**Background**

A specialist maker of groundcare machines sells through dealers to contractors, orchards and councils. Their people still cut banks and rough ground with hand-held brush cutters. They want a remote-controlled tracked brush mower, so that the operator can stand clear of the slope and of thrown stones.

**Goals**

- Cut a swath 550 mm wide, with the height set from the transmitter over at least 30 to 130 mm.
- Cut long grass and woody stems up to 15 mm thick, and survive hitting a stone or stump.
- Drive at 3 km/h or more, turn on the spot, and climb and hold a 25° slope.
- Have 1,200 W of track drive power in total and 24 V electrics, to suit the dealers' chargers.
- Work for 30 minutes at full load on one filling or charge.
- Light the ground ahead at dusk.
- Stop drives and cutter from a button on the machine. Releasing the button must start nothing.
- Let dealers replace wear parts with hand tools, using parts from the general trade.

**Constraints**

- Volume: 400 machines a year.
- Size: at most 950 mm wide, to pass a 1 m gate; 1,150 mm long, to fit a van; 600 mm high, to pass under low branches.
- Mass: at most 160 kg.
- Nominal ground pressure: at most 10 kPa, to spare wet turf.
- Blade tip speed: at most 100 m/s. The guards must pass a thrown-object test.
- It will be driven into trees at full pull without lasting damage.
- It works in rain, dust and wet grass, and is rinsed with a garden hose.
- Factory cost aim: €2,500, with little money tied up in tooling.

The designer's answer:

**What the slope and the trees ask**

I reckon with 142 kg, the sum of my parts estimate, though the nominal figure is 125 kg. That is 1,393 N.

- Climbing 25° takes 589 N, plus about 189 N of rolling drag (0.15 of the load on the ground): 778 N.
- Turning on the spot takes 0.7 × 1,393 × 0.68 / 4 = 166 N m. At a gauge of 732 mm that is 226 N a track.
- Against a tree the tracks slip at about 0.7 × 1,393 = 975 N. The bumper is designed for 990 N.

**Power for a cutter that moves up and down**

1. **Petrol for the cutter, electricity for the tracks.** Cutting and driving together take up to 4.1 kW, or 2.05 kWh in thirty minutes. In 12 V, 12 Ah lead batteries of 3.5 kg that is 15 batteries and 53 kg. In place of engine and generator they would bring the machine to some 170 kg before it has a cutter motor, which breaks the mass limit. A lithium pack would be light enough but works against the cost aim. A 224 cc engine therefore cuts, and a generator feeds two 600 W gearmotors through a 24 V battery.

2. **The engine rides on the deck.** With the engine on the chassis, the cutter would need its own spindle and a belt that follows the deck's travel. On the deck, the crankshaft carries the cutter directly, and only flexible leads cross to the frame. The price is an estimated 47 kg to lift.

3. **3,000 rpm.** The tips run at π × 0.55 × 50 = 86 m/s. At 3,600 rpm they would reach 104 m/s, over the limit.

4. **The generator is belt-driven.** Pulleys of 100 and 75 mm turn it at 4,000 rpm. Its bolts sit in slots, with 20 mm to fit the belt and 25 mm to tighten it.

**Fitting a 550 mm cut between two tracks**

5. **Width.** The deck is 574 wide, which leaves 17 mm to the inner wheels' caps. With 120 mm tracks the machine is 856 mm wide. The contact patch, 2 × 120 × 680 mm, gives 8.5 kPa.

6. **Raised rear sprocket.** The gearmotors lie crosswise and reach in to 178 mm from the centre. At wheel height they would stand in the deck's space. With their axis at 324 mm they clear the chassis, and the track runs as a triangle.

7. **Track drive.** Eleven teeth at 60 mm pitch and 94 rpm give 3.7 km/h. The pitch radius is 105 mm, so the climb needs 778 / 2 × 0.105 = 41 N m a side. The gearmotor gives 52 N m rated and 104 peak. At peak the 8 × 7 × 45 key sees 104 / 0.0125 / (37 × 3) = 75 MPa. The sprocket overhangs, so a 6 mm strut under each motor ties the chassis to the track frame.

8. **Sixteen wheels, in pairs.** The track's guide horns run between the inner and outer wheels. A square slide carries the front axle, and an M16 screw pushes it out. The 50 mm of travel gives an endless track the slack it needs to go on.

**Lifting the deck level**

9. **Four parallel arms.** A deck hinged at one end would tip about 15° over 130 mm of travel. Here two cross-shafts carry 150 mm arms, linked by two tie rods. The front arms locate the deck. The rear pins lie in slots, so the tie rods alone set the rear height.

10. **Two actuators.** The deck needs at most 47 × 9.81 × 0.15 = 69 N m. Each actuator gives 1,500 N on at least 97 mm, or 145 N m. The surplus is for a deck packed with wet grass. Their screws lock themselves, and their 100 mm stroke limits the cut to 20–150 mm.

**Hitting stumps**

11. **Swing blades.** A rigid bar would pass every blow to the crankshaft. Two hardened 42CrMo4 blades pivot 170 mm out and fold back. Each pulls with 0.17 kg × 0.213 m × 314² = 3.6 kN, held by an M10 bolt in a hardened bush. The edges run 8 mm above the skirts' lower edge. A curtain of 47 chains hangs across the front and another across the rear. Chains 57 mm apart would leave gaps of 44 mm, and stones would fit through. These hang 12 mm apart, every second one turned by 90°, so that a wide link hangs beside a narrow one: 12 − (13 + 3) / 2 = 4 mm between them. The widest hole is a link's eye, 13 − 2 × 3 = 7 mm. The front chains can swing back 53 mm, and the blades pass 60 mm behind them.

12. **Bumper.** A hoop of 20 × 2 tube stands on a bar of 20 × 3. Taken as a free span, the hoop sees 990 × 284 / 4 = 70 N m, or 152 MPa against 235.

13. **Frame.** The chassis is 40 × 20 × 2 tube laid flat. With twice the machine's weight on the middle of one track, nearly all of it lands on the front outrigger: 2,786 × 72 = 201 N m, or 146 MPa against 235. A load on the front wheels alone has still to be worked out.

**Electrics in wet grass**

14. **One raised box** holds batteries, drivers, fuses and control board. A fan blows in through one filter, and the air leaves through another. The hot regulator stands outside, behind the rear cover.

15. **Leads.** Motors, regulator and engine plug into the box floor. Lift and lamp leads pass through glands and follow the rails. Conduits to the deck arch up, with slack for the lift.

16. **Stopping.** The stop button breaks the feed of every coil. The contactor drops, the spring brakes close and the ignition is earthed. A self-holding relay drops too, so only the start button arms the machine again.

**Making 400 a year without press tools**

- Chassis, track frames, deck, hood and box: S235 sheet, plate and tube, laser-cut, sawn, bent and welded, then coated. Sheets need open bends and straight weld seams. Bolts that cross chassis tubes or engine bearers pass through welded sleeves.
- Bumper and rails: bent round tube, with one bend radius for each part.
- Wheels and hub caps: injection moulded, because 6,400 of each a year carry a tool. The wheels are PBT-GF30, which does not swell in the wet, so bearings stay tight. Wheel walls are about 3.5 mm, with 1° draft.
- Sprockets: sand-cast ductile iron with 3° draft. One casting gives an 8 mm web, an 18 mm rim and a 50 mm hub.
- Pulleys and blade hub: turned C45 with broached keyways.
- Blades: laser-cut, cranked while soft, hardened, then ground.
- Stay bores and shaft bosses: reamed after welding, because welding pulls them out of line.
- Bought: tracks, engine, generator, gearmotors, actuators, 6204-2RS bearings, AX 710 belt, two 18 W lamps, radio receiver, switches and connectors.

**Assembly and service**

1. Weld and coat the frames, deck and top.
2. Fit slides, tension screws and inner wheels.
3. Bolt on gearmotors and sprockets.
4. Lay on the tracks with the slides in, fit the outer wheels, then tension.
5. Fit the regulator, then the lift with its cheeks and shafts.
6. Build engine, generator, pulleys and belt on the engine bed, and bolt it to the deck.
7. Hang the deck, pin the rods and actuators, and fit the cutter.
8. Fit out rails, hood and box as one unit on the bench.
9. Bolt it on, plug it in, then fit throttle, lid and rear cover.

For service, the rear cover comes off first, and then the whole top after four bolts, six plugs and the throttle's band. The belt is changed through a hatch under the deck, once the cutter and its hub are off.

**Check against the brief**

- Cut 550 mm, height 30–130 mm: met; 20–150 mm. The controller's program, which sets it from the transmitter, isn't in the model yet.
- Long grass through the front curtain, 15 mm stems, stone and stump strikes: to be tested.
- 3 km/h: met, 3.7 at rated speed.
- Turning on the spot: met by calculation; 331 N a track with drag, against 495 N rated.
- 25° slope: drive torque is sufficient, 41 N m a side against 52. Grip, brake holding and the engine's oil supply at that tilt are to be tested. If its maker allows less than 25°, another engine is needed.
- 1,200 W and 24 V: met; 2 × 600 W, and 2 × 12 V in series.
- 30 minutes: to be tested. At 3,000 rpm the engine's 13 N m are 4.1 kW. At 0.4 kg/kWh that burns 2.2 L/h, so the 1.5 L tank lasts 41 minutes. The battery is in doubt: it gives up to (60 + 9 − 50) × 0.5 = 9.5 Ah of its 12, which hold only for slow discharge. Its discharge curve must settle whether battery or generator and regulator have to grow.
- Light at dusk: lamps fitted; their reach is to be tested.
- Stop and restart: met in the circuit, but missed at the cutter, which has no clutch or brake and runs down with the engine. Before release the engine must have a brake that closes with the stop circuit, and the run-down time must be measured. The brake's torque against the turning mass of engine, cutter and generator, and the solenoid that holds it off, have to be worked out.
- Trade parts and hand tools: missed in part. Belt, bearings, keys and bolts come from the trade, but blades with their bushes, wheels and sprockets are our own parts, and the wheel bearings are pressed in. Spare wheels therefore go to the dealers with bearings fitted. A question to the buyer: may these three stay special parts? The guard chains wear too, since the rear ones drag on the ground at cuts below 56 mm, but they are welded to the deck and can't be changed with hand tools. Before release each curtain must hang on a strip that is bolted on; where its bolts go has to be worked out.
- Size: met; 856 wide, 1,011 long, 542 high, against 950, 1,150 and 600.
- 160 kg: met on the estimate of 142; to be weighed.
- 10 kPa: met on that mass, 8.5.
- 100 m/s: met at 3,000 rpm, 86. The governor's stop must keep the unloaded engine below 100 / (π × 0.55) × 60 = 3,472 rpm.
- Thrown objects: to be tested. The curtains leave no hole wider than 7 mm, but smaller stones fit through, a stone may push chains aside, and at the highest cut the front chains end 120 mm above the ground. The guards must pass the test before release.
- Tree at full pull: to be tested; only the bumper's hoop has been worked out, for a steady push. Arriving at 3.7 km/h brings 142 × 1.03² / 2 = 75 J. Bumper, lugs and chassis must be worked out for that blow, and a rubber buffer added if they yield.
- Rain and hose: missed at the filters, which are only IP54 and must be shielded from a jet before release. The shields' form has to be worked out: the intake filter has 4 mm to the plug beside it, and the outlet's shield must leave the regulator's rising air free. The fan's air flow must then be measured. The stop button, charging socket, main switch and actuators are bought to IP65, since unrated ones could let the hose in. The generator needs its cooling air, so it is an open one with potted windings and sealed bearings; its heat must be measured. The whole machine is still to be tested under the hose. The model still lacks the controller's program, the engine brake, the bolted strips for the chains and the filters' shields.
- €2,500: not costed; the parts must be priced before release, and so must the tooling, two moulds and a casting pattern. Lead batteries, tool-free sheet and tube work, and bought drive units serve it.

Trade-offs I accept:

- The crankshaft's own bearings take the blade shocks. Still open: the shock load has to be worked out, and the engine's maker asked to allow it.
- At full output the generator takes 1,500 / 314 = 4.8 N m, plus its losses, of the engine's 13 N m.
- The drives' rated 60 A exceeds the regulator's 50 A, so long full-power climbs drain the battery. This stays open until its half hour is settled.

design.py (build123d, millimetres) builds the pieces and their assembly, and ends with product, the parts list, where each made piece names the folder of its shop programs. Its other words: bodies: what moves as one, the first standing still; joins: how the copies of a body hold; joints: a tree, each at 0 in the pose drawn; loops: pins that close a linkage; couples: gears, screws, belts and cables; followers: pushed along until they touch; cables: drawn only; order: each copy with the way it comes from, and how far; show: about six seconds of the product at work; yearly: how many are made in a year; spec: the ratings, loads, sizes and flows of such a product; drives: what moves each axis; tools: tool points with their payload. Part 1 of 5:

FILE: design.py
"""Remote-controlled tracked brush mower, 550 mm cut, petrol-electric. The lamps face -y; the left track is at +x."""
import math

from build123d import *


SIDES = (1, -1)  # left, right
UP = (Align.CENTER, Align.CENTER, Align.MIN)
DOWN = (Align.CENTER, Align.CENTER, Align.MAX)
CLEAR = {3: 3.4, 4: 4.5, 5: 5.5, 6: 6.6, 8: 9, 10: 11, 16: 17.5}  # clearance holes, ISO 273
PITCH = {3: 0.5, 4: 0.7, 5: 0.8, 6: 1, 8: 1.25, 10: 1.5, 16: 2}
FLANGED = {6: (10, 14, 6), 8: (13, 17, 8), 10: (15, 21, 9)}  # flange bolts and nuts: across flats, flange, height
SKIN = 1.5  # hood, box and covers
EDGE_BREAK = 0.3  # cut edges that a hand meets are brushed off at the bench, before welding and coating

# Rubber track 120 x 60 x 35
TRACK_X, TRACK_W, TRACK_LINKS = 366, 120, 35
BELT_T, CORD_H, LUG_H, LUG_FLARE = 16, 9, 10, 2.5
LUG = [(13, 3), (22, 5), (22, 17), (30, 17), (30, 3), (42, -4), (56, -8), (56, -15), (40, -11), (26, -4), (13, -4)]
SLOT_W, SLOT_L = 22, 32  # the windows that the sprocket's teeth enter
HORN_X, HORN_W, HORN_L, HORN_H = 24, 10, 24, 28  # the horns meet the wheels after 2 mm of side play, and pass 13 over the front outrigger

# Ground wheels, in pairs on fixed axles
WHEEL_D, WHEEL_W, WHEEL_IN = 140, 22, 31
WHEEL_Y = (-340, -96, 123, 340)
AXLE_Z = LUG_H + BELT_T + WHEEL_D / 2
WHEEL_WALL, WHEEL_RIM, WHEEL_HUB, WHEEL_RIBS, WHEEL_DRAFT = 3.5, 10, 82, 6, 1
TREAD_RIBS, TREAD_RIB_T = 24, 2.4  # across the rim's channel, under the tread
WHEEL_FILLET, CHANNEL_FILLET, CAP_FILLET = 1.75, 1.5, 1.25  # inside corners: half the wall
BEARING_BORE, BEARING_OD, BEARING_W, BEARING_LAND = 20, 47, 14, 28.6  # 6204-2RS
BEARING_Z, SEAT_D, SEAT_STOCK = 4, 46.9, 0.3  # the outer ring is pressed in, and held between a shoulder and the cap
CAP_D, CAP_T, DOME_D, DOME_H, CAP_PCD, CAP_SCREWS = 80, 2.5, 58, 9, 68, 3
DOME_FLATS, CAP_NIP = 9, 0.2  # the cap's flange stands off the hub, so that its screws clamp the outer ring
CAP_SCREW_D, CAP_SCREW_L, CAP_PILOT = 4.2, 13, 3.4
AXLE_D, AXLE_END, CLIP_GROOVE, CLIP_W, CLIP_T = 25, 54, 19, 1.3, 1.2  # groove to DIN 471
AXLE_SEAT = WHEEL_IN + BEARING_Z

# Sprocket and gearmotor
DRIVE_Y, DRIVE_Z = 257, 324
TEETH, ROOT_R, TIP_R, RIM_R = 11, 96, 113, 80
TOOTH_ROOT, TOOTH_TIP, TOOTH_W, RIM_W = 26, 14, 15, 18
SPOKES, SPOKE_W, SPOKE_T, SPOKE_RIB, BEAD_W, CAST_DRAFT = 4, 30, 8, 8, 5, 3
HUB_D, HUB_L = 52, 50
DRIVE_SHAFT, DRIVE_KEY = 25, (8, 7, 45, 4, 3.3)  # DIN 6885: width, height, length, depth in shaft and hub; 75 MPa at peak torque
COLLAR_D, COLLAR_L = 32, 7
MOTOR_X, MOTOR_D, MOTOR_L, MOTOR_CAP = 288, 100, 74, 24
MOTOR_FLANGE, MOTOR_FLANGE_T, MOTOR_BOLTS, GEAR_L = 112, 12, 92, 46
MOUNT_T, MOUNT_W, MOUNT_LEG, MOUNT_H = 4, 142, 34, 120

# Chassis of 40 x 20 x 2 tube, laid flat
CHASSIS_X, CHASSIS_FRONT, CHASSIS_REAR, CHASSIS_Z = 294, -494, 404, 265
TUBE_W, TUBE_H, TUBE_WALL, TUBE_R = 40, 20, 2, 3
CHASSIS_LOW = CHASSIS_Z - TUBE_H
OUTRIGGER_Y = (-3, 130)
GUSSET_W, GUSSET_T, GUSSET_FLARE, GUSSET_LAP = 42, 4, 30, 8
STRUT_T, STRUT_Z = 6, (166, 190)  # under each gearmotor: it takes the track's pull straight down into the track frame
POST_X, POST_W = 95, 30
CRUSH_D, CRUSH_WALL, CRUSH_HOLE = 16, 3, 16.25  # sleeves that carry a bolt's load across a tube, welded in and dressed flush
TUBE_PLUG_HEAD, BUMPER_PLUG_HEAD, PLUG_DEEP, PLUG_RIBS, PLUG_GRIP = 3, 1.5, 12, 4, 0.04  # ribs as the bore has squeezed them

# Track frames
TRUSS_IN, TRUSS_T = 26, 2.5
TRUSS_LOW, TRUSS_NOSE = 73, -200
SPINE = [(TRUSS_NOSE, 159), (-28, CHASSIS_LOW), (155, CHASSIS_LOW), (328, 160)]
CROWN = (OUTRIGGER_Y[0] + TUBE_W / 2, OUTRIGGER_Y[1] - TUBE_W / 2)
TRUSS_TAIL = [(366, 108), (366, 83), (356, TRUSS_LOW), (-125, TRUSS_LOW), (-166, AXLE_Z), (TRUSS_NOSE, AXLE_Z)]
TRUSS_WINDOWS = [
    [(221, 180), (142, 218), (125, 218), (125, 141)],
    [(253, 158), (263, 163), (316, 137), (305, 105), (284, 105)],
    [(233, 146), (165, 107), (165, 98), (260, 98)],
    [(94, 167), (-31, 167), (-31, 98), (94, 98)],
    [(-47, 202), (-121, 168), (-47, 168)],
    [(-140, 141), (-163, 141), (-191, 130), (-191, 118), (-140, 118)],
]
SLIDE_Z, SLIDE_W, SLEEVE_W, SLIDE_END, SLIDE_TRAVEL = 131, 30, 35, -107, 50  # fully in, it leaves 95 of slack; the horns need 76 to pass over the front wheel
BULKHEAD_T, BULKHEAD_H, PLUG_T, HANGER_T = 4, 58, 5, 6
TRACK_GIVE = 2  # how far the taut track still lets the slide go out
TENSION_D, TENSION_L = 16, 120
BLOCK_T, BLOCK_H, TENSION_NUT_H = 10, 50, 16  # a self-locking nut is welded on the block, inside the sleeve
BLOCK_Y = SLIDE_END + SLIDE_TRAVEL + TENSION_NUT_H

# Bumper: a bar and a hoop of 20 tube in one plane that leans forward
BUMPER_D, BUMPER_WALL, HOOP_WALL, BUMPER_BEND, BUMPER_LEAN = 20, 3, 2, 45, 28
BUMPER_X, BUMPER_Y, BUMPER_Z, BUMPER_RISE, BUMPER_DROP = 272, -509, 240, 66, 12
HOOP_X, HOOP_RISE, HOOP_ANGLE, HOOP_TRIM = 142, 54, 58, 4
BUMPER_LUG_T, BUMPER_LUG_LOW, BUMPER_LUG_TAIL = 10, 236, 34  # the lug ties the tube's end to the underside of the chassis

# Side rails of 25 x 1.5 tube, which also are the hood's front posts
RAIL_X, RAIL_D, RAIL_WALL, RAIL_BEND = 279, 25, 1.5, 50
RAIL_FRONT, RAIL_REAR, RAIL_TOP, RAIL_KNEE, RAIL_CREST, RAIL_DIP = -478, 388, 529, 456, 112, 18
FOOT_L, FOOT_W, FOOT_T, FOOT_BOLT = 62, 36, 4, 33
TIE_Y, TIE_W, TIE_T, LEAD_D = (-45, 76), 4.8, 1.2, 4.8
LEAD_IN, LEAD_UP = 14.8, 2.45  # two leads lie one above the other, inboard of each rail
LEAD_CLIP_X, LEAD_CLIP_Y, LEAD_CLIP_W, LEAD_CLIP_DROP = 257, (290, 110), 14, 5  # under the hood's shoulders, along the hood

# Hood, from the middle of its shoulders' front edge; it stands a little nose up
HOOD_Y, HOOD_Z, HOOD_TILT = -517, 493, 1.5
HOOD_X, HOOD_L, HOOD_H = 298, 434, 155
RIM_X, RIM_IN, RIM_H = 248, 165, 27
NOSE_X, NOSE_OUT, NOSE_H, NOSE_TOP_L = 126, 17, 21, 170
WINDOW_L, WINDOW_H, WINDOW_R = 208, 102, 18
MESH_T, MESH_HOLE, MESH_PITCH, MESH_EDGE, MESH_CLUSTER = 1, 4, 6, 12, (3, 2)
LAMP_X, LAMP_L, LAMP_H, LAMP_R, LAMP_OUT, LAMP_IN, LAMP_SCREWS = 212, 152, 38, 7, 4, 19, 40
HOLDER_W, HOLDER_FOOT = 64, 16

# Control box and rear cover
BOX_X = RAIL_X - RAIL_D / 2
BOX_FRONT, BOX_REAR, BOX_LOW, BOX_KNEE, BOX_FLANGE, PANEL_T = 132, 407, 416, 452, 24, 2
BOX_TOP = RAIL_TOP - SKIN
BOX_FLOOR = BOX_LOW + SKIN
SLOPE_L = (BOX_TOP - BOX_KNEE) * math.sqrt(2)
LID_LIP, LID_FLAP, LID_BOLT_X, LID_BOLT_IN, LID_GAP = 14, 22, 210, 14, 0.3
GASKET_T, LEDGE_W = 1.4, 12  # foam 2 thick, as the lid squeezes it; a ledge on each end wall carries it
PANEL_ROW = 43  # up the slope from its lower edge
PANEL_AT = {"stop": 238, "button": 141, "rocker": 68, "meter": -40, "socket": -176, "toggle": -234}
PANEL_HOLE = {"stop": 22.3, "button": 19.2, "rocker": 20, "toggle": 12.2}
METER_FACE, METER_BODY = (67, 33, 3), (59, 27, 18)
SOCKET_BODY, SOCKET_SCREWS = (27, 19, 16), 40
TOGGLE_CASE, TOGGLE_D, TOGGLE_BUSH, TOGGLE_PIVOT, TOGGLE_L, TOGGLE_TILT = (17.5, 29, 20), 12, 10, 7, 16, 10
LEGEND_D, LEGEND_TAB, LEGEND_T = 22, (12, 36), 0.5
COVER_X, COVER_LOW, COVER_WAIST, COVER_FOOT, COVER_ARC = 260, 243, 364, 120, 185
COVER_BOLT_Z = (CHASSIS_Z - TUBE_H / 2, 388)
OVAL_L, OVAL_H, OVAL_Z = 134, 74, 328
RIVET_NUT_HOLE, RIVET_NUT_HEAD, CLINCH_HOLE, SMALL_CLINCH_HOLE, STANDOFF_HOLE = 9, 1.5, 8.7, 5.4, 4.2
GLAND_D, GLAND_BORE, GLAND_PITCH = 16, 5, 6  # the seal has a hole for each of the two leads
WALL_GLANDS = [(228, 500), (-180, 496)]  # x, z
HARNESS_AT = [(196, 360), (-196, 360), (22, 360), (88, 360)]  # x, y of the sockets in the floor: two motors, regulator, engine
HARNESS_D, HARNESS_RING, HARNESS_FLANGE, HARNESS_SHELL, HARNESS_IN, HARNESS_OUT = 28, 36, 3, 14, 16, 52
AERIAL_AT, AERIAL_THREAD, AERIAL_OUT, AERIAL_L = (-150, 470), 6.35, 31, 70  # x, z on the front wall: in the open, a quarter wave off the steel

# Rectifier-regulator, in the open air on the right box post. Its 0.16 m2 shed 90 W at full load with a rise of 55 K
REGULATOR, REGULATOR_Z, REGULATOR_BASE, REGULATOR_STUDS, REGULATOR_STUD_L = (124, 130, 60), 335, 22, 70, 35
REGULATOR_FINS, FIN_STEP, FIN_T, FIN_LANE = 6, 9.4, 2.4, 24  # on each side of the lane for the nuts

# In the box, each at x, y
BATTERY, BATTERY_AT = (151, 98, 95), [(75.5, 212), (-75.5, 212)]
STRAP_W, STRAP_FOOT, STRAP_PAD, CLEAT_L, CLEAT_LEG, BATTERY_PLAY = 30, 24, 2, 150, 15, 0.2
DRIVER, DRIVER_AT = (72, 130, 42), [(216, 224), (-216, 224)]
CONTACTOR, CONTACTOR_AT, CONTACTOR_STUDS = (70, 38, 56), (215, 309), [(-13, 0), (13, 0)]
FUSE, FUSE_AT, FUSE_STUDS = (84, 56, 22), (135, 298), [(0, -15), (20, 15), (0, 15), (-20, 15)]  # battery; drives, generator, starter
MINUS, MINUS_AT, MINUS_STUDS, STUD_H = (84, 24, 22), (-210, 308), [(20, 0), (0, 0), (-20, 0)], 10
RECEIVER, RECEIVER_AT = (44, 26, 14), (-108, 380)
FAN_AT, OUTLET_AT = (143, 362), (-130, 294)  # the fan blows in through one filter, and the air leaves through another
FILTER_S, FILTER_FLANGE, FILTER_H, FILTER_MAT, FILTER_BARS, FILTER_SEAL = 62, 3, 10, 6, 5, 1  # the seal is foam 1.5 thick, as squeezed
UNIT_EAR, UNIT_FOOT = 12, 3  # each unit is screwed down from above, through an ear at each end
BOARD_L, BOARD_W, BOARD_T, BOARD_R, BOARD_AT, BOARD_HOLE_IN, BOARD_LIFT = 180, 66, 2, 2, (0, 299), 5, 8
PLUGS = {"stop": (73, 25), "button": (62, 25), "contactor": (51, 25), "engine": (35, 25), "rocker": (20, 25), "supply": (6, 25), "toggle": (-9, 25), "meter": (-22, 25),
         "receiver": (-48, 25), "left lamp": (72, -25), "left lift": (56, -25), "right lift": (43, -25), "right lamp": (27, -25), "left driver": (-48, -25),
         "right driver": (-66, -25)}  # on the board

# Deck, as it stands at a cutting height of 130
DECK_X, DECK_FRONT, DECK_REAR, DECK_Z, DECK_T, SKIRT_H = 287, -422, 392, 179, 3, 57
LIP_W, LIP_T, LIP_X = 20, 5, 280
CHAINS, CHAIN_STEP, CHAIN_OUT, CHAIN_D, CHAIN_P, CHAIN_W, CHAIN_STUB = 47, 12, 3, 3, 26, 13, 19  # every second chain is turned, so that a wide link hangs beside a narrow one
FRAME_W, FRAME_WALL, FRAME_X, FRAME_Y = 30, 1.5, 245, (-334, 292)
SIDE_TUBE_WALL = 2.5  # the stays stand on the side tubes' top wall, and the front ones take every push on the deck
BEARER_X, BEARER_BOLT_Y = 120, (-190, 10, 210)
FRAME_Z = DECK_Z + FRAME_W
BED_T, BED_EDGE = 4, 15
ENGINE_Y, ENGINE_Z = -80, FRAME_Z + BED_T  # the blades pass 60 behind the front chains, which can swing 53
ENGINE_PCD, ENGINE_PILOT, CRANK_D, CRANK_END, CRANK_KEY = 203, 60, 25, 154, (8, 7, 45, 4, 3.3)
PULLEY_LOW, PULLEY_W, PULLEY_TOP, ENGINE_PULLEY, GENERATOR_PULLEY = 183, 18, 207, 100, 75  # section A
V_TOP, V_H, V_PITCH, V_ANGLE, V_GROOVE, BELT_SPAN = 13, 8, 3.3, 34, 12, 232  # belt AX 710, as it lies bent in ISO 4183 grooves for pulleys under 118
GENERATOR_Y, GENERATOR_D, GENERATOR_H, GENERATOR_EARS = ENGINE_Y + BELT_SPAN, 120, 92, (144, 60)
GENERATOR_SLOT = (-20, 25)  # in, to fit the belt, and out, to take it up
GENERATOR_SHAFT, GENERATOR_KEY, GENERATOR_HUB, SET_SCREW_Z = 17, (5, 5, 20, 3, 2.3), 38, 205
OPENING_W, OPENING_Y, HATCH_LAP, HATCH_T = 166, (ENGINE_Y - 70, GENERATOR_Y + 60), 24, 2  # the belt is changed through a hatch under the deck
CUT_D, CUT_Z, BLADE_T, BLADE_W, BLADE_PIVOT, BLADE_EDGE, BLADE_BEVEL = 550, 130, 4, 50, 170, 50, 30
BLADE_DROP, BLADE_KNEE, BLADE_SLOPE = 8, 24, 20  # the blade is cranked down, so that its edge is the lowest part of the cutter
CARRIER_T, CARRIER_W, CARRIER_END, CARRIER_PCD = 6, 86, 44, 62
BUSH_D, BUSH_BORE, BUSH_FLANGE, BUSH_FLANGE_T, BLADE_PLAY = 22, 10.2, 34, 5, 0.4
BLADE_BOLT_HEAD, BLADE_BOLT_SUNK = 22.4, 0.3  # ISO 10642 M10, sunk in the hardened bush
CARRIER_Z = CUT_Z + BLADE_DROP + BLADE_T + BLADE_PLAY
BLADE_HUB_D, BLADE_HUB_FLANGE, BLADE_HUB_T, DECK_HOLE = 42, 82, 11, 50
BLADE_HUB_Z = CARRIER_Z + CARRIER_T

# Lift: two cross-shafts with four arms, tied by two rods and turned by two actuators
SHAFTS = [(-430, 350), (40, 295)]  # y, z
SHAFT_D, JOURNAL_D, JOURNAL_PLAY, SHAFT_X = 20, 16, 0.2, 248.5  # the play lets each bush lie 1 degree askew
LINK_X, FORK, LEVER_T, LEVER_HUB, LEVER_END, PIN_D = 225, 26, 6, 40, 26, 8  # the forks leave 2 a side for the pull of the welds
ARM_L, ARM_ANGLE, CRANK_L, TIE_L, CRANK_ANGLE, TIE_X = 150, 3, 110, 45, 109, 186
ARM_SLOT = 8  # the rear pins lie in slots: the front arms place the deck, and the tie rods alone set the height of its rear
LIFT_RANGE = (-46, 7.7)  # cutting height 20 to 150. It takes the actuators' whole stroke, so their end switches and their own ends stop the lift
STAY_W = 20  # the square bars that carry the deck
CHEEK_X, CHEEK_T, CHEEK_FOOT, CHEEK_BOLT_X, CHEEK_BOLT_Y = 254, 4, 37, 273, (-412, -185, 30)
CHEEK_RELIEF = (CHASSIS_X - GUSSET_LAP - 4 - CHEEK_X, OUTRIGGER_Y[0] - TUBE_W / 2 - GUSSET_FLARE - 6)  # the foot is cut back beside the gusset and its weld
CHEEK_EDGE = [(-452, 365), (-441, 376), (-415, 376), (-390, 332), (-308, 307), (-215, 307), (-160, 468), (-126, 468), (-100, 307), (8, 307), (22, 321), (54, 321), (66, 305)]
BOSS_D, BOSS_L, BOSS_X, BOSS_BORE = 28, 14, 250, 18
RAM_AT, RAM_CLOSED, EAR_L, STUB_W = (-175, 452), 205, 22, 25
RAM_POST_Y, RAM_POST_LOW = RAM_AT[0] + EAR_L + STUB_W / 2, 275  # a tube on each cheek takes the actuator's twist
CLEVIS_W, CLEVIS_L, CLEVIS_SLOT = 16, 48, 32  # DIN 71752 G 8 x 32
TIE_ROD_D, TIE_ROD_L, TIE_ROD_END, TIE_ROD_THREAD = 12, 405, 36, 32  # M8, 14 deep in each clevis; half a turn of the rear clevises, unpinned, levels the deck by 2

# Throttle lever on the left rail
THROTTLE_Y, THROTTLE_IN, THROTTLE_UP, THROTTLE_L = -12, 10, 26, 70
SADDLE_T, BAND_W, BAND_T, BAND_Y, BAND_GAP, BAND_SCREW = 2, 10, 0.8, -17, 3, 20

# Panel switches
EMERGENCY_STOP_D = 22  # threaded body in the hole
EMERGENCY_STOP_COLLAR = 29.5  # collar diameter
EMERGENCY_STOP_COLLAR_H = 11  # collar height
EMERGENCY_STOP_HEAD = 40  # mushroom head diameter
EMERGENCY_STOP_HEAD_H = 10  # head height
EMERGENCY_STOP_SKIRT = 35  # the skirt under the head
EMERGENCY_STOP_RISE = 30  # head's top above the panel
EMERGENCY_STOP_TRAVEL = 5  # travel to the latch
EMERGENCY_STOP_PANEL = 2  # panel thickness that it is drawn for
EMERGENCY_STOP_MAX_PANEL = 5  # thickest panel
EMERGENCY_STOP_NUT = 29  # fixing ring diameter
EMERGENCY_STOP_NUT_H = 6  # fixing ring height
EMERGENCY_STOP_DEEP = 47  # depth behind the panel's front, without solder tabs
EMERGENCY_STOP_BLOCK_W = 10  # width of one contact block
EMERGENCY_STOP_BLOCK_L = 38  # length of the contact blocks
EMERGENCY_STOP_BLOCKS = 2  # contact blocks side by side
EMERGENCY_STOP_SCREW = 5.5  # head of a terminal screw, turned from behind (0: solder tabs)
EMERGENCY_STOP_TERM_W = 0  # solder tab's width (0: screw terminals)
EMERGENCY_STOP_TERM_T = 0  # solder tab's thickness
EMERGENCY_STOP_TERM_L = 0  # solder tab's length
PANEL_PUSH_BUTTON_BARREL = 19  # barrel thread, major diameter
PANEL_PUSH_BUTTON_HEAD = 22  # head diameter
PANEL_PUSH_BUTTON_HEAD_H = 2  # head height
PANEL_PUSH_BUTTON_BUTTON = 14.5  # button diameter
PANEL_PUSH_BUTTON_RAISE = 0.3  # how far the button stands above the head
PANEL_PUSH_BUTTON_TRAVEL = 2.5  # button travel
PANEL_PUSH_BUTTON_THREAD_L = 16  # threaded length behind the panel's front
PANEL_PUSH_BUTTON_DEPTH = 30  # depth behind the panel's front, without the tabs
PANEL_PUSH_BUTTON_TABS = [[-4.75, 0], [0, 0], [4.75, 0]]  # tabs' places, x and y
PANEL_PUSH_BUTTON_TAB_L = 7  # tab length
PANEL_PUSH_BUTTON_NUT = 22  # nut across flats
PANEL_PUSH_BUTTON_PANEL = 2  # panel thickness for which the nut is drawn
PANEL_PUSH_BUTTON_RING = []  # diameter of the light ring, on lit sizes
LIT_ROUND_ROCKER_SWITCH_HOLE = 20  # hole in the panel
LIT_ROUND_ROCKER_SWITCH_BEZEL = 23  # bezel's diameter
LIT_ROUND_ROCKER_SWITCH_LIP = 2  # bezel's height above the panel
LIT_ROUND_ROCKER_SWITCH_PANEL_MIN = 0.8  # thinnest panel
LIT_ROUND_ROCKER_SWITCH_PANEL_MAX = 2.5  # thickest panel
LIT_ROUND_ROCKER_SWITCH_DEPTH = 14  # body behind the panel's front, without terminals
LIT_ROUND_ROCKER_SWITCH_BALL = 16.6  # rocker's diameter
LIT_ROUND_ROCKER_SWITCH_TIP = 10  # rocker's tilt to either side
LIT_ROUND_ROCKER_SWITCH_TABS = [(0, -5.5), (0, 0), (0, 5.5)]  # terminals' places
LIT_ROUND_ROCKER_SWITCH_TAB = 4.8  # terminals' width
LIT_ROUND_ROCKER_SWITCH_TAB_T = 0.8  # terminals' thickness
LIT_ROUND_ROCKER_SWITCH_TAB_L = 8  # terminals' length

# Split pins
SPLIT_PIN_OPENED_D = 1.75  # diameter over both legs
SPLIT_PIN_OPENED_L = 16  # length from the eye's foot to the end of the short leg
SPLIT_PIN_OPENED_C = 3.5  # width of the eye
SPLIT_PIN_OPENED_B = 4  # height of the eye
SPLIT_PIN_OPENED_A = 2.5  # the long leg beyond the short one
SPLIT_PIN_OPENED_PIN = 8  # diameter of the pin or bolt that it goes through
SPLIT_PIN_OPENED_OPEN = 60  # angle by which each leg is bent

# Fan
FAN_S = 60  # side of the square frame
FAN_T = 25  # depth of the frame
FAN_P = 50  # pitch of the four screw holes
FAN_HOLE = 4.3  # screw hole
FAN_FL = 4  # thickness of each of the two flanges
FAN_BORE = 57  # air duct's inner diameter
FAN_HUB = 31  # rotor hub's diameter
FAN_BLADES = 7  # blades
FAN_ARMS = 3  # struts that hold the motor
FAN_ARM = 3  # depth of the struts
FAN_WIRE = 1.2  # lead's outer diameter


def polar(radius, degrees):
    return radius * math.cos(math.radians(degrees)), radius * math.sin(math.radians(degrees))


def aim(point, way, x=None):
    """A place whose z points along way."""
    return Plane(origin=point, z_dir=way, x_dir=x).location


def beside(x, y=0, z=0):
    """A place for plates that stand lengthwise: their x runs rearward, their y up, their thickness toward +x."""
    return aim((x, y, z), (1, 0, 0), (0, 1, 0))


def outline(points, radius=0):
    with BuildSketch() as shape:
        with BuildLine():
            Polyline(*points, close=True)
        make_face()
        if radius:
            fillet(shape.vertices(), radius)
    face = shape.face()
    return face if face.normal_at().Z > 0 else -face


def folded(points, t, radius=None):
    """The section of a folded sheet: thickness t lies to the left of the line, and the inside radius is t unless given."""
    radius = radius or t
    points = [Vector(p) for p in points]
    ways = [(b - a).normalized() for a, b in zip(points, points[1:])]
    left = [Vector(-w.Y, w.X) * t for w in ways]
    with BuildSketch() as section:
        with BuildLine():
            last = points[0]
            Line(last, last + left[0])
            for k, corner in enumerate(points[1:-1]):
                turn = math.atan2(ways[k].cross(ways[k + 1]).Z, ways[k].dot(ways[k + 1]))
                back = (radius + t if turn > 0 else radius) * math.tan(abs(turn) / 2)
                start, end = corner - ways[k] * back, corner + ways[k + 1] * back
                for out in (0, 1):
                    Line(last + left[k] * out, start + left[k] * out)
                    TangentArc(start + left[k] * out, end + left[k + 1] * out, tangent=ways[k])
                last = end
            Polyline(last, points[-1], points[-1] + left[-1], last + left[-1])
        make_face()
    face = section.face()
    return face if face.normal_at().Z > 0 else -face


def plate(face, t, holes=(), d=0):
    """A flat piece on z = 0."""
    with BuildPart() as piece:
        with BuildSketch():
            add(face)
            if holes:
                with Locations(*holes):
                    Circle(d / 2, mode=Mode.SUBTRACT)
        extrude(amount=t)
    return piece.part


def brushed(blank, t=SKIN):
    """A sheet piece with its cut edges broken on both faces. Round holes, which screws and fittings fill, stay square."""
    def through(edge):
        return math.isclose(edge.length, t, abs_tol=0.01)

    with BuildPart() as piece:
        add(blank)
        cuts = piece.faces().filter_by(lambda face: any(map(through, face.edges())))
        chamfer(cuts.edges().filter_by(lambda edge: not through(edge) and not edge.is_closed), EDGE_BREAK)
    return piece.part


def turned(points):
    """A round piece about z, from its half section of (radius, z)."""
    with BuildPart() as piece:
        with BuildSketch(Plane.XZ):
            add(outline(points))
        revolve(axis=Axis.Z)
    return piece.part


def box_tube(w, h, wall, length):
    """Rectangular tube along z from 0, w along x."""
    with BuildPart() as tube:
        with BuildSketch():
            RectangleRounded(w, h, TUBE_R)
            RectangleRounded(w - 2 * wall, h - 2 * wall, TUBE_R - wall, mode=Mode.SUBTRACT)
        extrude(amount=length)
    return tube.part


def round_tube(d, wall, length):
    return turned([(d / 2 - wall, 0), (d / 2, 0), (d / 2, length), (d / 2 - wall, length)])


def bent_tube(corners, d, wall, radius):
    """Round tube bent in the XY plane."""
    with BuildPart() as tube:
        with BuildLine() as path:
            FilletPolyline(*corners, radius=radius)
        with BuildSketch(Plane(origin=corners[0], z_dir=Vector(corners[1]) - Vector(corners[0]))):
            Circle(d / 2)
            Circle(d / 2 - wall, mode=Mode.SUBTRACT)
        sweep(path=path.wire())
    return tube.part


def keyway(bore, key):
    """The keyway of a hub, toward +x."""
    return outline([(0, -key[0] / 2), (bore / 2 + key[4], -key[0] / 2), (bore / 2 + key[4], key[0] / 2), (0, key[0] / 2)])


def key_seat(d, z):
    """Where a key lies on a shaft about z: the floor of its seat, toward +x."""
    return lambda key: Plane(origin=(d / 2 - key[3], 0, z), x_dir=(0, 0, 1), z_dir=(1, 0, 0))


def hull(circles, grow=0):
    """The taut line round circles (x, y, r) that are listed anticlockwise."""
    runs = []
    for (x0, y0, r0), (x1, y1, r1) in zip(circles, circles[1:] + circles[:1]):
        out = math.degrees(math.atan2(y1 - y0, x1 - x0) - math.acos((r0 - r1) / math.hypot(x1 - x0, y1 - y0)))
        runs.append((Vector(x0, y0) + Vector(polar(r0 + grow, out)), Vector(x1, y1) + Vector(polar(r1 + grow, out))))
    with BuildLine() as line:
        for (a, b), (c, _) in zip(runs, runs[1:] + runs[:1]):
            Line(a, b)
            TangentArc(b, c, tangent=b - a)
    return line.wire()


# ---------------------------------------------------------------- tracks and wheels

TRACK_ROUND = [(WHEEL_Y[0], AXLE_Z, WHEEL_D / 2), (WHEEL_Y[-1], AXLE_Z, WHEEL_D / 2), (DRIVE_Y, DRIVE_Z, ROOT_R)]


def make_track():
    cord = hull(TRACK_ROUND, CORD_H)
    top = cord.param_at_point((DRIVE_Y, DRIVE_Z + ROOT_R + CORD_H, 0))

    def station(k):  # on the inner face: x across, y along the track, z outward
        u = (top + k / TRACK_LINKS) % 1
        way = cord.tangent_at(u)
        out = Vector(way.Y, -way.X)
        return Plane(origin=cord.position_at(u) - out * CORD_H, x_dir=(0, 0, -1), z_dir=out).location

    def pair(low, high):  # a flat-sided block between two outlines, and its twin across the track
        block = Solid(Shell([Face(Wire.make_polygon(p)) for p in (low, high, *zip(low, low[1:] + low[:1], high[1:] + high[:1], high))])).fix()
        return [block, block.mirror(Plane.YZ)]

    def flared(before, corner, after):
        a, b = ((Vector(q) - Vector(p)).normalized() for p, q in ((before, corner), (corner, after)))
        return Vector(corner) + Vector(-a.Y - b.Y, a.X + b.X) * LUG_FLARE / (1 + a.dot(b)) + Vector(0, 0, BELT_T - 4)

    lugs = pair([flared(*p) for p in zip(LUG[-1:] + LUG, LUG, LUG[1:] + LUG[:1])], [Vector(x, y, BELT_T + LUG_H) for x, y in LUG])
    corners = ((-1, -1), (1, -1), (1, 1), (-1, 1))
    horns = pair(*[[Vector(HORN_X + x * HORN_W * k, y * HORN_L * k, z) for x, y in corners] for k, z in ((0.5, 4), (0.25, -HORN_H))])
    with BuildPart() as window:
        with BuildSketch(Plane.XY.offset(-5)):
            RectangleRounded(SLOT_W, SLOT_L, 4)
        extrude(amount=BELT_T + 8)
    with BuildPart() as track:
        with BuildSketch():
            add(Face(hull(TRACK_ROUND, BELT_T)))
            add(Face(hull(TRACK_ROUND)), mode=Mode.SUBTRACT)
        extrude(amount=TRACK_W / 2, both=True)
        add([station(k + 0.5) * window.part for k in range(TRACK_LINKS)], mode=Mode.SUBTRACT, clean=False)
        add([at * block for at in map(station, range(TRACK_LINKS)) for block in lugs + horns], clean=False)
    return track.part


CAP_HOLES = [polar(CAP_PCD / 2, k * 360 / CAP_SCREWS) for k in range(CAP_SCREWS)]
WHEEL_SEAT = [(SEAT_D / 2 + 0.6, WHEEL_W), (SEAT_D / 2, WHEEL_W - 1), (SEAT_D / 2, BEARING_Z)]


def wheel_moulding():
    """Its inner face lies on z = 0. The rim is a ribbed channel, cored from the back."""
    r, w, t = WHEEL_D / 2, WHEEL_W, WHEEL_WALL
    lean = w * math.tan(math.radians(WHEEL_DRAFT))
    inner, hub, seat = r - WHEEL_RIM, WHEEL_HUB / 2, BEARING_OD / 2

    def in_pocket(edge):  # between hub and rim, under the ribs' crests
        middle = edge @ 0.5
        return hub < math.hypot(middle.X, middle.Y) < inner and t / 2 < middle.Z < w - t

    with BuildPart() as wheel:
        add(turned([
            (r, 0), (r, 2.5), (r - lean, w - 1), (r - lean - 1, w), (inner + 0.6, w), (inner - 0.4, w - 1), (inner - 0.4 - lean, t),
            (hub + lean, t), (hub, w), (hub - t + 0.5, w), (hub - t + 0.5 - lean, t), (seat + t + lean, t), (seat + t, w),
            (seat - SEAT_STOCK, w), (seat - SEAT_STOCK - lean / 2, BEARING_Z), (seat - 3.2, BEARING_Z), (seat - 3.1, 0),
            (inner + 2.6, 0), (inner + 2.6 + lean, w - t), (r - 3 - 2 * lean, w - t), (r - 3 - lean, 0)]))
        fillet(wheel.edges().filter_by_position(Axis.Z, w - t, w - t), CHANNEL_FILLET)
        fillet(wheel.edges().filter_by_position(Axis.Z, t, t).filter_by(lambda edge: not in_pocket(edge)), WHEEL_FILLET)
        with BuildSketch(Plane.XY.offset(t - 1)):
            with PolarLocations((hub + inner) / 2, WHEEL_RIBS):
                Rectangle(inner - hub + 3, t + 0.5)
        extrude(amount=w - t - 1, taper=WHEEL_DRAFT)
        fillet(wheel.edges().filter_by(in_pocket), WHEEL_FILLET)
        with BuildSketch(Plane.XY.offset(w - t + 1)):
            with PolarLocations(r - WHEEL_RIM / 2, TREAD_RIBS):
                Rectangle(WHEEL_RIM - 3.5, TREAD_RIB_T)
        extrude(amount=t - w - 0.5, taper=WHEEL_DRAFT / 2)
        with BuildSketch(Plane.XY.offset(t - 1)):
            with PolarLocations(CAP_PCD / 2, CAP_SCREWS):
                Circle(4.8)
                with Locations((-5.5, 0)):
                    Rectangle(6, 2.6)
        extrude(amount=w - t + 1, taper=WHEEL_DRAFT)
        for x, y in CAP_HOLES:  # each boss is cored from both sides
            add(Pos(x, y) * turned([(0, 0), (2.6, 0), (2.4, w - CAP_SCREW_L), (CAP_PILOT / 2 - 0.12, w - CAP_SCREW_L), (CAP_PILOT / 2 + 0.05, w), (0, w)]), mode=Mode.SUBTRACT)
    return wheel.part


def make_wheel():
    with BuildPart() as wheel:
        add(wheel_moulding())
        add(turned([(0, WHEEL_W), *WHEEL_SEAT, (0, BEARING_Z)]), mode=Mode.SUBTRACT)
    return wheel.part


def make_hub_cap():
    """Its flange lies on z = 0; the spigot clamps the bearing's outer ring."""
    dome, roof, seat, deep = DOME_D / 2, DOME_H - CAP_T, BEARING_OD / 2, WHEEL_W + CAP_NIP - BEARING_Z - BEARING_W
    with BuildPart() as cap:
        Cylinder(CAP_D / 2, CAP_T, align=UP)
        with BuildSketch(Plane.XY.offset(CAP_T)):
            RegularPolygon(dome, DOME_FLATS, major_radius=False, rotation=180 / DOME_FLATS)
        extrude(amount=DOME_H - CAP_T, taper=4)
        chamfer(cap.edges().group_by(Axis.Z)[-1], 1)
        add(turned([(0, 0), (dome - 2.2, 0), (dome - 2.6, roof), (0, roof)]), mode=Mode.SUBTRACT)
        add(turned([(seat + 0.05, roof), (seat - 0.2, 0.5 - deep), (seat - 0.6, -deep), (seat - 1.9, -deep), (seat - 2.1, roof)]))
        fillet(cap.edges().filter_by(GeomType.CIRCLE).filter_by_position(Axis.Z, roof, roof), CAP_FILLET)
        with Locations(*CAP_HOLES):
            Cylinder(CLEAR[4] / 2, 3 * CAP_T, mode=Mode.SUBTRACT)
    return cap.part


def make_axle():
    clip, seat = AXLE_SEAT + BEARING_W, BEARING_BORE / 2
    half = [(AXLE_D / 2, AXLE_SEAT - 0.5), (AXLE_D / 2 - 0.5, AXLE_SEAT), (seat, AXLE_SEAT), (seat, clip), (CLIP_GROOVE / 2, clip),
            (CLIP_GROOVE / 2, clip + CLIP_W), (seat, clip + CLIP_W), (seat, AXLE_END - 1), (seat - 1, AXLE_END), (0, AXLE_END)]
    return turned(half + [(r, -z) for r, z in reversed(half)])


def make_bearing_inner():
    r = BEARING_BORE / 2
    return turned([(r + 0.6, 0), (BEARING_LAND / 2, 0), (BEARING_LAND / 2, BEARING_W), (r + 0.6, BEARING_W), (r, BEARING_W - 0.6), (r, 0.6)])


def make_bearing_outer():
    seal, ring = BEARING_LAND / 2 + 0.05, BEARING_OD / 2 - 3.5
    return turned([(seal, 0.3), (ring, 0.3), (ring, 0), (BEARING_OD / 2, 0), (BEARING_OD / 2, BEARING_W), (ring, BEARING_W), (ring, BEARING_W - 0.3), (seal, BEARING_W - 0.3)])


def make_circlip():
    inner = CLIP_GROOVE / 2
    with BuildPart() as ring:
        with BuildSketch():
            with Locations((0, 0.5)):
                Circle(inner + 2.1)
            with Locations((-3.8, -0.6 * inner), (3.8, -0.6 * inner)):
                Rectangle(4, inner + 4, align=(Align.CENTER, Align.MAX))
            Circle(inner + 4, mode=Mode.INTERSECT)
            Circle(inner, mode=Mode.SUBTRACT)
            Rectangle(3.6, 2 * inner, align=(Align.CENTER, Align.MAX), mode=Mode.SUBTRACT)
            with Locations((-3.8, -10.9), (3.8, -10.9)):
                Circle(1, mode=Mode.SUBTRACT)
        extrude(amount=CLIP_T)
    return ring.part


def sprocket_casting(stock=0):
    """The sprocket as cast, parted at z = 0, with stock on the hub's faces. A tooth points to -y."""
    def drafted(face, width):
        return [Solid.extrude_taper(f, Vector(0, 0, way * width / 2), CAST_DRAFT) for way, f in ((1, face), (-1, -face))]

    def ring(inner, outer, width):
        lean = width / 2 * math.tan(math.radians(CAST_DRAFT))
        inside = [(inner + lean, -width / 2), (inner, 0), (inner + lean, width / 2)] if inner else [(0, -width / 2), (0, width / 2)]
        return turned(inside + [(outer - lean, width / 2), (outer, 0), (outer - lean, -width / 2)])

    with BuildSketch() as opening:
        Circle(RIM_R - BEAD_W)
        with Locations((SPOKE_W / 2, SPOKE_W / 2)):
            Rectangle(RIM_R, RIM_R, align=Align.MIN, mode=Mode.INTERSECT)
        fillet(opening.vertices(), 9)
    with BuildSketch() as bead:
        add(opening.sketch)
        offset(amount=BEAD_W + 1)
    tooth = outline([(ROOT_R - 6, -TOOTH_ROOT / 2 - 2), (TIP_R - 3, -TOOTH_TIP / 2 - 1), (TIP_R, -TOOTH_TIP / 2 + 2),
                     (TIP_R, TOOTH_TIP / 2 - 2), (TIP_R - 3, TOOTH_TIP / 2 + 1), (ROOT_R - 6, TOOTH_ROOT / 2 + 2)])
    rib = outline([(0, -SPOKE_RIB / 2 - 1), (RIM_R + 4, -SPOKE_RIB / 2), (RIM_R + 4, SPOKE_RIB / 2), (0, SPOKE_RIB / 2 + 1)])
    clearing = [Solid.extrude_taper(f, Vector(0, 0, way * RIM_W), -CAST_DRAFT) for way, f in ((1, opening.face()), (-1, -opening.face()))]
    quarters = [Rot(0, 0, k * 360 / SPOKES) for k in range(SPOKES)]
    with BuildPart() as casting:
        Cylinder(RIM_R + 3, SPOKE_T)
        add([at * s for at in quarters for s in drafted(bead.face(), RIM_W - 5)])
        add([at * s for at in quarters for s in clearing], mode=Mode.SUBTRACT)
        add([at * s for at in quarters for s in drafted(rib, RIM_W - 2)])
        add(ring(RIM_R, ROOT_R, RIM_W))
        add([Rot(0, 0, k * 360 / TEETH - 90) * s for k in range(TEETH) for s in drafted(tooth, TOOTH_W)])
        lean = HUB_L / 2 * math.tan(math.radians(CAST_DRAFT))
        extra = lean * stock / (HUB_L / 2)
        add(turned([(0, -HUB_L / 2 - stock), (0, HUB_L / 2 + stock), (HUB_D / 2 - lean - extra, HUB_L / 2 + stock), (HUB_D / 2, 0), (HUB_D / 2 - lean - extra, -HUB_L / 2 - stock)]))
    return casting.part


def make_sprocket():
    with BuildPart() as sprocket:
        add(sprocket_casting())
        Hole(DRIVE_SHAFT / 2)
        for way in (1, -1):
            with Locations(aim((0, 0, way * (HUB_L / 2 - 0.5)), (0, 0, way))):
                Cone(DRIVE_SHAFT / 2, DRIVE_SHAFT / 2 + 1, 1, align=UP, mode=Mode.SUBTRACT)
        extrude(keyway(DRIVE_SHAFT, DRIVE_KEY), amount=HUB_L, both=True, mode=Mode.SUBTRACT)
    return sprocket.part


def make_sprocket_collar():
    r = COLLAR_D / 2
    return turned([(CLEAR[8] / 2, 0), (r, 0), (r, COLLAR_L - 2), (r - 2, COLLAR_L), (CLEAR[8] / 2, COLLAR_L)])


DRIVE_SHOULDER = TRACK_X - HUB_L / 2 - MOTOR_X
DRIVE_END, DRIVE_JOURNAL = DRIVE_SHOULDER + HUB_L - 1, DRIVE_SHAFT + 5
DRIVE_KEY_AT = key_seat(DRIVE_SHAFT, DRIVE_SHOULDER + HUB_L / 2)(DRIVE_KEY)
MOTOR_HOLES = [(x * MOTOR_BOLTS / 2, y * MOTOR_BOLTS / 2) for x in SIDES for y in SIDES]


def make_gearmotor_gear():
    """The planetary gear, with its flange's face on z = 0."""
    with BuildPart() as gear:
        with BuildSketch():
            RectangleRounded(MOTOR_FLANGE, MOTOR_FLANGE, 10)
            with Locations(*MOTOR_HOLES):
                Circle(4, mode=Mode.SUBTRACT)
        extrude(amount=-MOTOR_FLANGE_T)
        add(turned([(0, 0), (MOTOR_D / 2, 0), (MOTOR_D / 2, GEAR_L - 2), (MOTOR_D / 2 - 2, GEAR_L), (28, GEAR_L), (26, DRIVE_SHOULDER - 2), (0, DRIVE_SHOULDER - 2)]))
        with Locations((0, 0, GEAR_L)):
            with PolarLocations(41, 4, 45):
                Cylinder(6, 3, align=UP)
                Cylinder(3, 3, align=UP, mode=Mode.SUBTRACT)
        with Locations((0, 0, 4)):
            Cylinder(DRIVE_JOURNAL / 2 + 0.05, DRIVE_SHOULDER, align=UP, mode=Mode.SUBTRACT)
    return gear.part


def make_gearmotor_motor():
    with BuildPart() as motor:
        with Locations((0, 0, -MOTOR_FLANGE_T)):
            Cylinder(MOTOR_D / 2, MOTOR_L, align=DOWN)
    return motor.part


def make_gearmotor_brake():
    """The end cap, with the Hall sensors and the spring-applied brake."""
    z, r = -MOTOR_FLANGE_T - MOTOR_L, MOTOR_D / 2
    return turned([(0, z), (r + 1, z), (r + 1, z - 8), (r - 1, z - 9), (r - 1, z - 15), (r - 4, z - 16), (r - 6, z - MOTOR_CAP), (0, z - MOTOR_CAP)])


def make_gearmotor_shaft():
    r = DRIVE_SHAFT / 2 - 0.01
    with BuildPart() as shaft:
        add(turned([(0, 4), (DRIVE_JOURNAL / 2, 4), (DRIVE_JOURNAL / 2, DRIVE_SHOULDER), (r, DRIVE_SHOULDER), (r, DRIVE_END - 1), (r - 1, DRIVE_END), (4, DRIVE_END), (4, DRIVE_END - 19), (0, DRIVE_END - 19)]))
        add(DRIVE_KEY_AT.location * make_key(DRIVE_KEY), mode=Mode.SUBTRACT)
    return shaft.part


def make_key(key):
    with BuildPart() as piece:
        with BuildSketch():
            SlotOverall(key[2], key[0])
        extrude(amount=key[1])
    return piece.part


def make_motor_mount():
    """A channel that stands on z = 0; its web's inner face is x = 0."""
    w = MOUNT_W / 2
    with BuildPart() as mount:
        extrude(folded([(MOUNT_T - MOUNT_LEG, -w), (MOUNT_T, -w), (MOUNT_T, w), (MOUNT_T - MOUNT_LEG, w)], MOUNT_T), amount=MOUNT_H)
        with BuildSketch(Plane(origin=(0, 0, DRIVE_Z - CHASSIS_Z), x_dir=(0, 1, 0), z_dir=(1, 0, 0))):
            Circle(MOTOR_D / 2 + 0.25)
            with Locations(*MOTOR_HOLES):
                Circle(CLEAR[8] / 2)
        extrude(amount=MOUNT_T, mode=Mode.SUBTRACT)
    return mount.part


# ---------------------------------------------------------------- track frames

def truss_plate_blank():
    top = SPINE[:2] + [(CROWN[0], CHASSIS_LOW), (CROWN[0], CHASSIS_Z), (CROWN[1], CHASSIS_Z), (CROWN[1], CHASSIS_LOW)] + SPINE[2:]
    with BuildPart() as truss:
        with BuildSketch():
            add(outline(top + TRUSS_TAIL))
            for window in TRUSS_WINDOWS:
                add(outline(window, 1.5), mode=Mode.SUBTRACT)
            with Locations(*[(y, AXLE_Z) for y in WHEEL_Y[1:]]):
                Circle(AXLE_D / 2 + 0.15, mode=Mode.SUBTRACT)
        extrude(amount=TRUSS_T)
    return truss.part


def make_truss_plate():
    return brushed(truss_plate_blank(), TRUSS_T)


def frame_spine_blank():
    start = Vector(SPINE[0]) + (Vector(SPINE[1]) - Vector(SPINE[0])).normalized() * 2
    with BuildPart() as spine:
        extrude(folded([*SPINE[:0:-1], start], TRUSS_T), amount=TRUSS_IN, both=True)
    return spine.part


def make_frame_spine():
    return brushed(frame_spine_blank(), TRUSS_T)


def make_frame_cap():
    with BuildPart() as cap:
        with BuildSketch():
            Rectangle(2 * TRUSS_IN, CROWN[1] - CROWN[0])
            with GridLocations(0, 44, 1, 2):
                SlotOverall(30, 10, mode=Mode.SUBTRACT)
        extrude(amount=TRUSS_T)
    return cap.part


def make_bulkhead():
    """About the slide's axis."""
    with BuildPart() as bulkhead:
        with BuildSketch():
            with Locations((0, AXLE_Z - SLIDE_Z)):
                Rectangle(2 * TRUSS_IN, BULKHEAD_H + 1, align=(Align.CENTER, Align.MIN))
            RectangleRounded(SLEEVE_W + 0.3, SLEEVE_W + 0.3, TUBE_R, mode=Mode.SUBTRACT)
        extrude(amount=BULKHEAD_T)
    return bulkhead.part


def make_tension_block():
    return plate(Rectangle(2 * TRUSS_IN, BLOCK_H), BLOCK_T, [(0, 0)], CLEAR[TENSION_D])


SLEEVE_L = BLOCK_Y - TRUSS_NOSE
SLIDE_L = SLIDE_END - PLUG_T - WHEEL_Y[0] + SLIDE_W / 2


def make_sleeve():
    return box_tube(SLEEVE_W, SLEEVE_W, TUBE_WALL, SLEEVE_L)


def make_slide():
    return box_tube(SLIDE_W, SLIDE_W, TUBE_WALL, SLIDE_L)


def make_slide_plug():
    return plate(RectangleRounded(SLIDE_W - 2, SLIDE_W - 2, TUBE_R), PLUG_T)


def make_axle_hanger():
    top, r = SLIDE_Z - SLIDE_W / 2 - AXLE_Z, AXLE_D / 2 + 8
    with BuildPart() as hanger:
        with BuildSketch():
            add(outline([(-r, -r), (r, -r), (r + 24, top - 6), (r + 24, top), (-SLIDE_W / 2, top), (-r, top - 6)]))
            Circle(AXLE_D / 2 + 0.15, mode=Mode.SUBTRACT)
        extrude(amount=HANGER_T)
    return hanger.part


# ---------------------------------------------------------------- chassis and bumper

def chassis_rail(length, holes, face_holes=()):
    """Mitred tube along z about its middle: +x is the chassis' outside, y is up. Holes at (x, z) go through, those at z through the outer wall."""
    half = length / 2
    with BuildPart() as rail:
        add(Pos(0, 0, -half) * box_tube(TUBE_W, TUBE_H, TUBE_WALL, length))
        with BuildSketch(Plane.XZ):
            add(outline([(TUBE_W / 2, -half), (TUBE_W / 2, half), (-TUBE_W / 2, half - TUBE_W), (-TUBE_W / 2, TUBE_W - half)]))
            with Locations(*holes):
                Circle(CRUSH_HOLE / 2, mode=Mode.SUBTRACT)
        extrude(amount=TUBE_H, both=True, mode=Mode.INTERSECT)
        for z in face_holes:
            with Locations(aim((TUBE_W / 2, 0, z), (1, 0, 0))):
                Cylinder(RIVET_NUT_HOLE / 2, 2 * TUBE_R, mode=Mode.SUBTRACT)
    return rail.part


CHASSIS_MID = (CHASSIS_FRONT + CHASSIS_REAR) / 2
SIDE_MEMBER_HOLES = [(CHEEK_BOLT_X - CHASSIS_X + TUBE_W / 2, y - CHASSIS_MID) for y in CHEEK_BOLT_Y]
END_MEMBER_HOLES = [(CHASSIS_FRONT + TUBE_W / 2 - RAIL_FRONT, s * (RAIL_X - FOOT_BOLT)) for s in SIDES]


def make_side_member():
    return chassis_rail(CHASSIS_REAR - CHASSIS_FRONT, SIDE_MEMBER_HOLES)


def make_front_member():
    return chassis_rail(2 * CHASSIS_X, END_MEMBER_HOLES)


def make_rear_member():
    return chassis_rail(2 * CHASSIS_X, END_MEMBER_HOLES, (POST_X, -POST_X))


OUTRIGGER_L = TRACK_X + TRUSS_IN + TRUSS_T - CHASSIS_X


def make_outrigger():
    return box_tube(TUBE_W, TUBE_H, TUBE_WALL, OUTRIGGER_L)


def make_chassis_sleeve():
    return round_tube(CRUSH_D, CRUSH_WALL, TUBE_H)


def tube_plug(section, wall, head):
    """Its head lies on the tube's end, z = 0, and its ribs grip the bore. section(inset) is the tube's outline, set in."""
    top, stem, rib, core = (section(inset).face() for inset in (0, wall + 1.2, wall - PLUG_GRIP, wall + 2.6))
    with BuildPart() as plug:
        extrude(top, amount=head)
        fillet(plug.faces().sort_by(Axis.Z)[-1].edges(), head / 3)
        extrude(stem, amount=-PLUG_DEEP)
        for k in range(1, PLUG_RIBS + 1):
            extrude(Pos(0, 0, -k * (PLUG_DEEP - 1) / PLUG_RIBS) * rib, amount=0.9)
        extrude(core, amount=-PLUG_DEEP, mode=Mode.SUBTRACT)
    return plug.part


def make_outrigger_plug():
    return tube_plug(lambda inset: RectangleRounded(TUBE_W - 2 * inset, TUBE_H - 2 * inset, max(TUBE_R - inset, 0.5)), TUBE_WALL, TUBE_PLUG_HEAD)


def make_bumper_plug():
    return tube_plug(lambda inset: Circle(BUMPER_D / 2 - inset), BUMPER_WALL, BUMPER_PLUG_HEAD)

def make_outrigger_gusset():
    half = (OUTRIGGER_Y[1] - OUTRIGGER_Y[0] + TUBE_W) / 2
    return plate(outline([(-GUSSET_LAP, -half - GUSSET_FLARE), (GUSSET_W, 6 - half), (GUSSET_W, half - 6), (-GUSSET_LAP, half + GUSSET_FLARE)], 3), GUSSET_T)


def make_drive_strut():
    """About the side member's lower outer edge; +x runs out to the inner truss plate."""
    reach, heel, high = TRACK_X - TRUSS_IN - TRUSS_T - CHASSIS_X, TUBE_R - TUBE_W, TUBE_H - TUBE_R
    low, top = (z - CHASSIS_LOW for z in STRUT_Z)
    return plate(outline([(heel, 0), (0, 0), (0, high), (10, high), (reach, top), (reach, low), (reach - 6, low), (heel, -7)]), STRUT_T)


def make_box_post():
    with BuildPart() as post:
        add(box_tube(POST_W, TUBE_H, TUBE_WALL, BOX_LOW - CHASSIS_Z))
        with Locations(aim((0, TUBE_H / 2, COVER_BOLT_Z[1] - CHASSIS_Z), (0, 1, 0))):
            Cylinder(RIVET_NUT_HOLE / 2, 2 * TUBE_R, mode=Mode.SUBTRACT)
    return post.part


BUMPER_PATH = [(BUMPER_X, -BUMPER_DROP), (BUMPER_X, BUMPER_RISE), (-BUMPER_X, BUMPER_RISE), (-BUMPER_X, -BUMPER_DROP)]
HOOP_TOP = HOOP_X - HOOP_RISE / math.tan(math.radians(HOOP_ANGLE))
HOOP_PATH = [(HOOP_X, 0), (HOOP_TOP, HOOP_RISE), (-HOOP_TOP, HOOP_RISE), (-HOOP_X, 0)]


def make_bumper():
    return bent_tube(BUMPER_PATH, BUMPER_D, BUMPER_WALL, BUMPER_BEND)


def make_bumper_hoop():
    """Its ends are notched to sit on the bar, whose axis is x."""
    with BuildPart() as hoop:
        add(bent_tube(HOOP_PATH, BUMPER_D, HOOP_WALL, BUMPER_BEND))
        Cylinder(BUMPER_D / 2, 4 * HOOP_X, rotation=(0, 90, 0), mode=Mode.SUBTRACT)
        split(bisect_by=Plane.XZ.offset(-HOOP_TRIM), keep=Keep.BOTTOM)
    return hoop.part


def make_bumper_lug():
    lean = math.radians(BUMPER_LEAN)
    back = [(BUMPER_Y + BUMPER_D / 2 / math.cos(lean) - (z - BUMPER_Z) * math.tan(lean) - CHASSIS_FRONT, z - BUMPER_Z) for z in (BUMPER_LUG_LOW, CHASSIS_Z)]
    under = CHASSIS_LOW - BUMPER_Z
    return plate(outline([*back, (0, back[1][1]), (0, under), (BUMPER_LUG_TAIL, under), (BUMPER_LUG_TAIL, under - 6), (BUMPER_LUG_TAIL / 2, back[0][1])]), BUMPER_LUG_T)


# ---------------------------------------------------------------- rails, hood and lamps

def rail_z(y):
    """The rail's axis where it runs under the hood's shoulder."""
    tilt = math.radians(HOOD_TILT)
    return HOOD_Z - (SKIN + RAIL_D / 2) / math.cos(tilt) - (y - HOOD_Y) * math.tan(tilt)


RAIL_PATH = [(RAIL_FRONT, CHASSIS_Z + FOOT_T), (RAIL_FRONT, rail_z(RAIL_FRONT)), (RAIL_DIP, rail_z(RAIL_DIP)), (RAIL_CREST, RAIL_TOP),
             (RAIL_REAR - RAIL_TOP + RAIL_KNEE, RAIL_TOP), (RAIL_REAR, RAIL_KNEE), (RAIL_REAR, CHASSIS_Z + FOOT_T)]


def make_side_rail():
    return bent_tube(RAIL_PATH, RAIL_D, RAIL_WALL, RAIL_BEND)


def make_rail_foot():
    """The rail stands on its origin, and the bolt lies at -x."""
    with BuildPart() as foot:
        with BuildSketch():
            with Locations((FOOT_W / 2 - FOOT_L / 2 - 1, 0)):
                RectangleRounded(FOOT_L, FOOT_W, 6)
            Circle(3, mode=Mode.SUBTRACT)  # vent
            with Locations((-FOOT_BOLT, 0)):
                Circle(CLEAR[8] / 2, mode=Mode.SUBTRACT)
        extrude(amount=FOOT_T)
    return foot.part


def hood_side_blank():
    with BuildPart() as side:
        with BuildSketch():
            Rectangle(HOOD_L, HOOD_H)
            RectangleRounded(WINDOW_L, WINDOW_H, WINDOW_R, mode=Mode.SUBTRACT)
        extrude(amount=SKIN)
    return side.part


def make_hood_side():
    return brushed(hood_side_blank())


HOOD_RUN = HOOD_L - SKIN  # what lies behind the cheeks


def hood_shoulder_blank():
    with BuildPart() as shoulder:
        with BuildSketch(Plane.XZ):
            add(folded([(RIM_X - SKIN, RIM_H - SKIN), (RIM_X - SKIN, -SKIN), (HOOD_X - SKIN, -SKIN)], SKIN))
        extrude(amount=HOOD_RUN / 2, both=True)
    return shoulder.part


def make_hood_shoulder():
    return brushed(hood_shoulder_blank())


def rim_top_blank():
    return plate(Rectangle(RIM_X - RIM_IN, HOOD_RUN), SKIN)


def make_rim_top():
    return brushed(rim_top_blank())


def rim_wall_blank():
    return plate(Rectangle(HOOD_RUN, RIM_H - SKIN), SKIN)


def make_rim_wall():
    return brushed(rim_wall_blank())


def make_left_cheek():
    with BuildPart() as cheek:
        with BuildSketch(Plane.XY.offset(-HOOD_H)):
            add(folded([(HOOD_X - SKIN, SKIN), (NOSE_X - SKIN, SKIN), (NOSE_X - SKIN, -NOSE_OUT)], SKIN))
        extrude(amount=HOOD_H + RIM_H)
        with BuildSketch(Plane.XZ):
            add(outline([(0, NOSE_H), (RIM_IN, NOSE_H), (RIM_IN, RIM_H), (RIM_X, RIM_H), (RIM_X, 0), (HOOD_X, 0), (HOOD_X, 2 * RIM_H), (0, 2 * RIM_H)]))
            with Locations((LAMP_X, -HOOD_H / 2)):
                RectangleRounded(LAMP_L + 2, LAMP_H + 2, LAMP_R + 1)
        extrude(amount=2 * NOSE_OUT, both=True, mode=Mode.SUBTRACT)
    return cheek.part


def make_right_cheek():
    with BuildPart() as cheek:
        add(make_left_cheek())
        mirror(about=Plane.YZ, mode=Mode.REPLACE)
    return cheek.part


def nose_blank():
    return plate(Rectangle(2 * NOSE_X, HOOD_H + NOSE_H), SKIN)


def make_nose():
    return brushed(nose_blank())


def nose_top_blank():
    half = [(NOSE_X, -NOSE_OUT - SKIN), (NOSE_X, -SKIN), (RIM_IN, -SKIN), (RIM_IN, NOSE_TOP_L)]
    return plate(outline(half + [(-x, y) for x, y in reversed(half)]), SKIN)


def make_nose_top():
    return brushed(nose_top_blank())


MESH_ROW = round(MESH_PITCH * math.sqrt(3) / 2, 2)


def mesh_grid(length, height):
    """Columns and rows of the staggered holes that fill a window."""
    across, up = MESH_CLUSTER[0], 2 * MESH_CLUSTER[1]
    return across * math.ceil(length / MESH_PITCH / across), up * math.ceil(height / MESH_ROW / up)
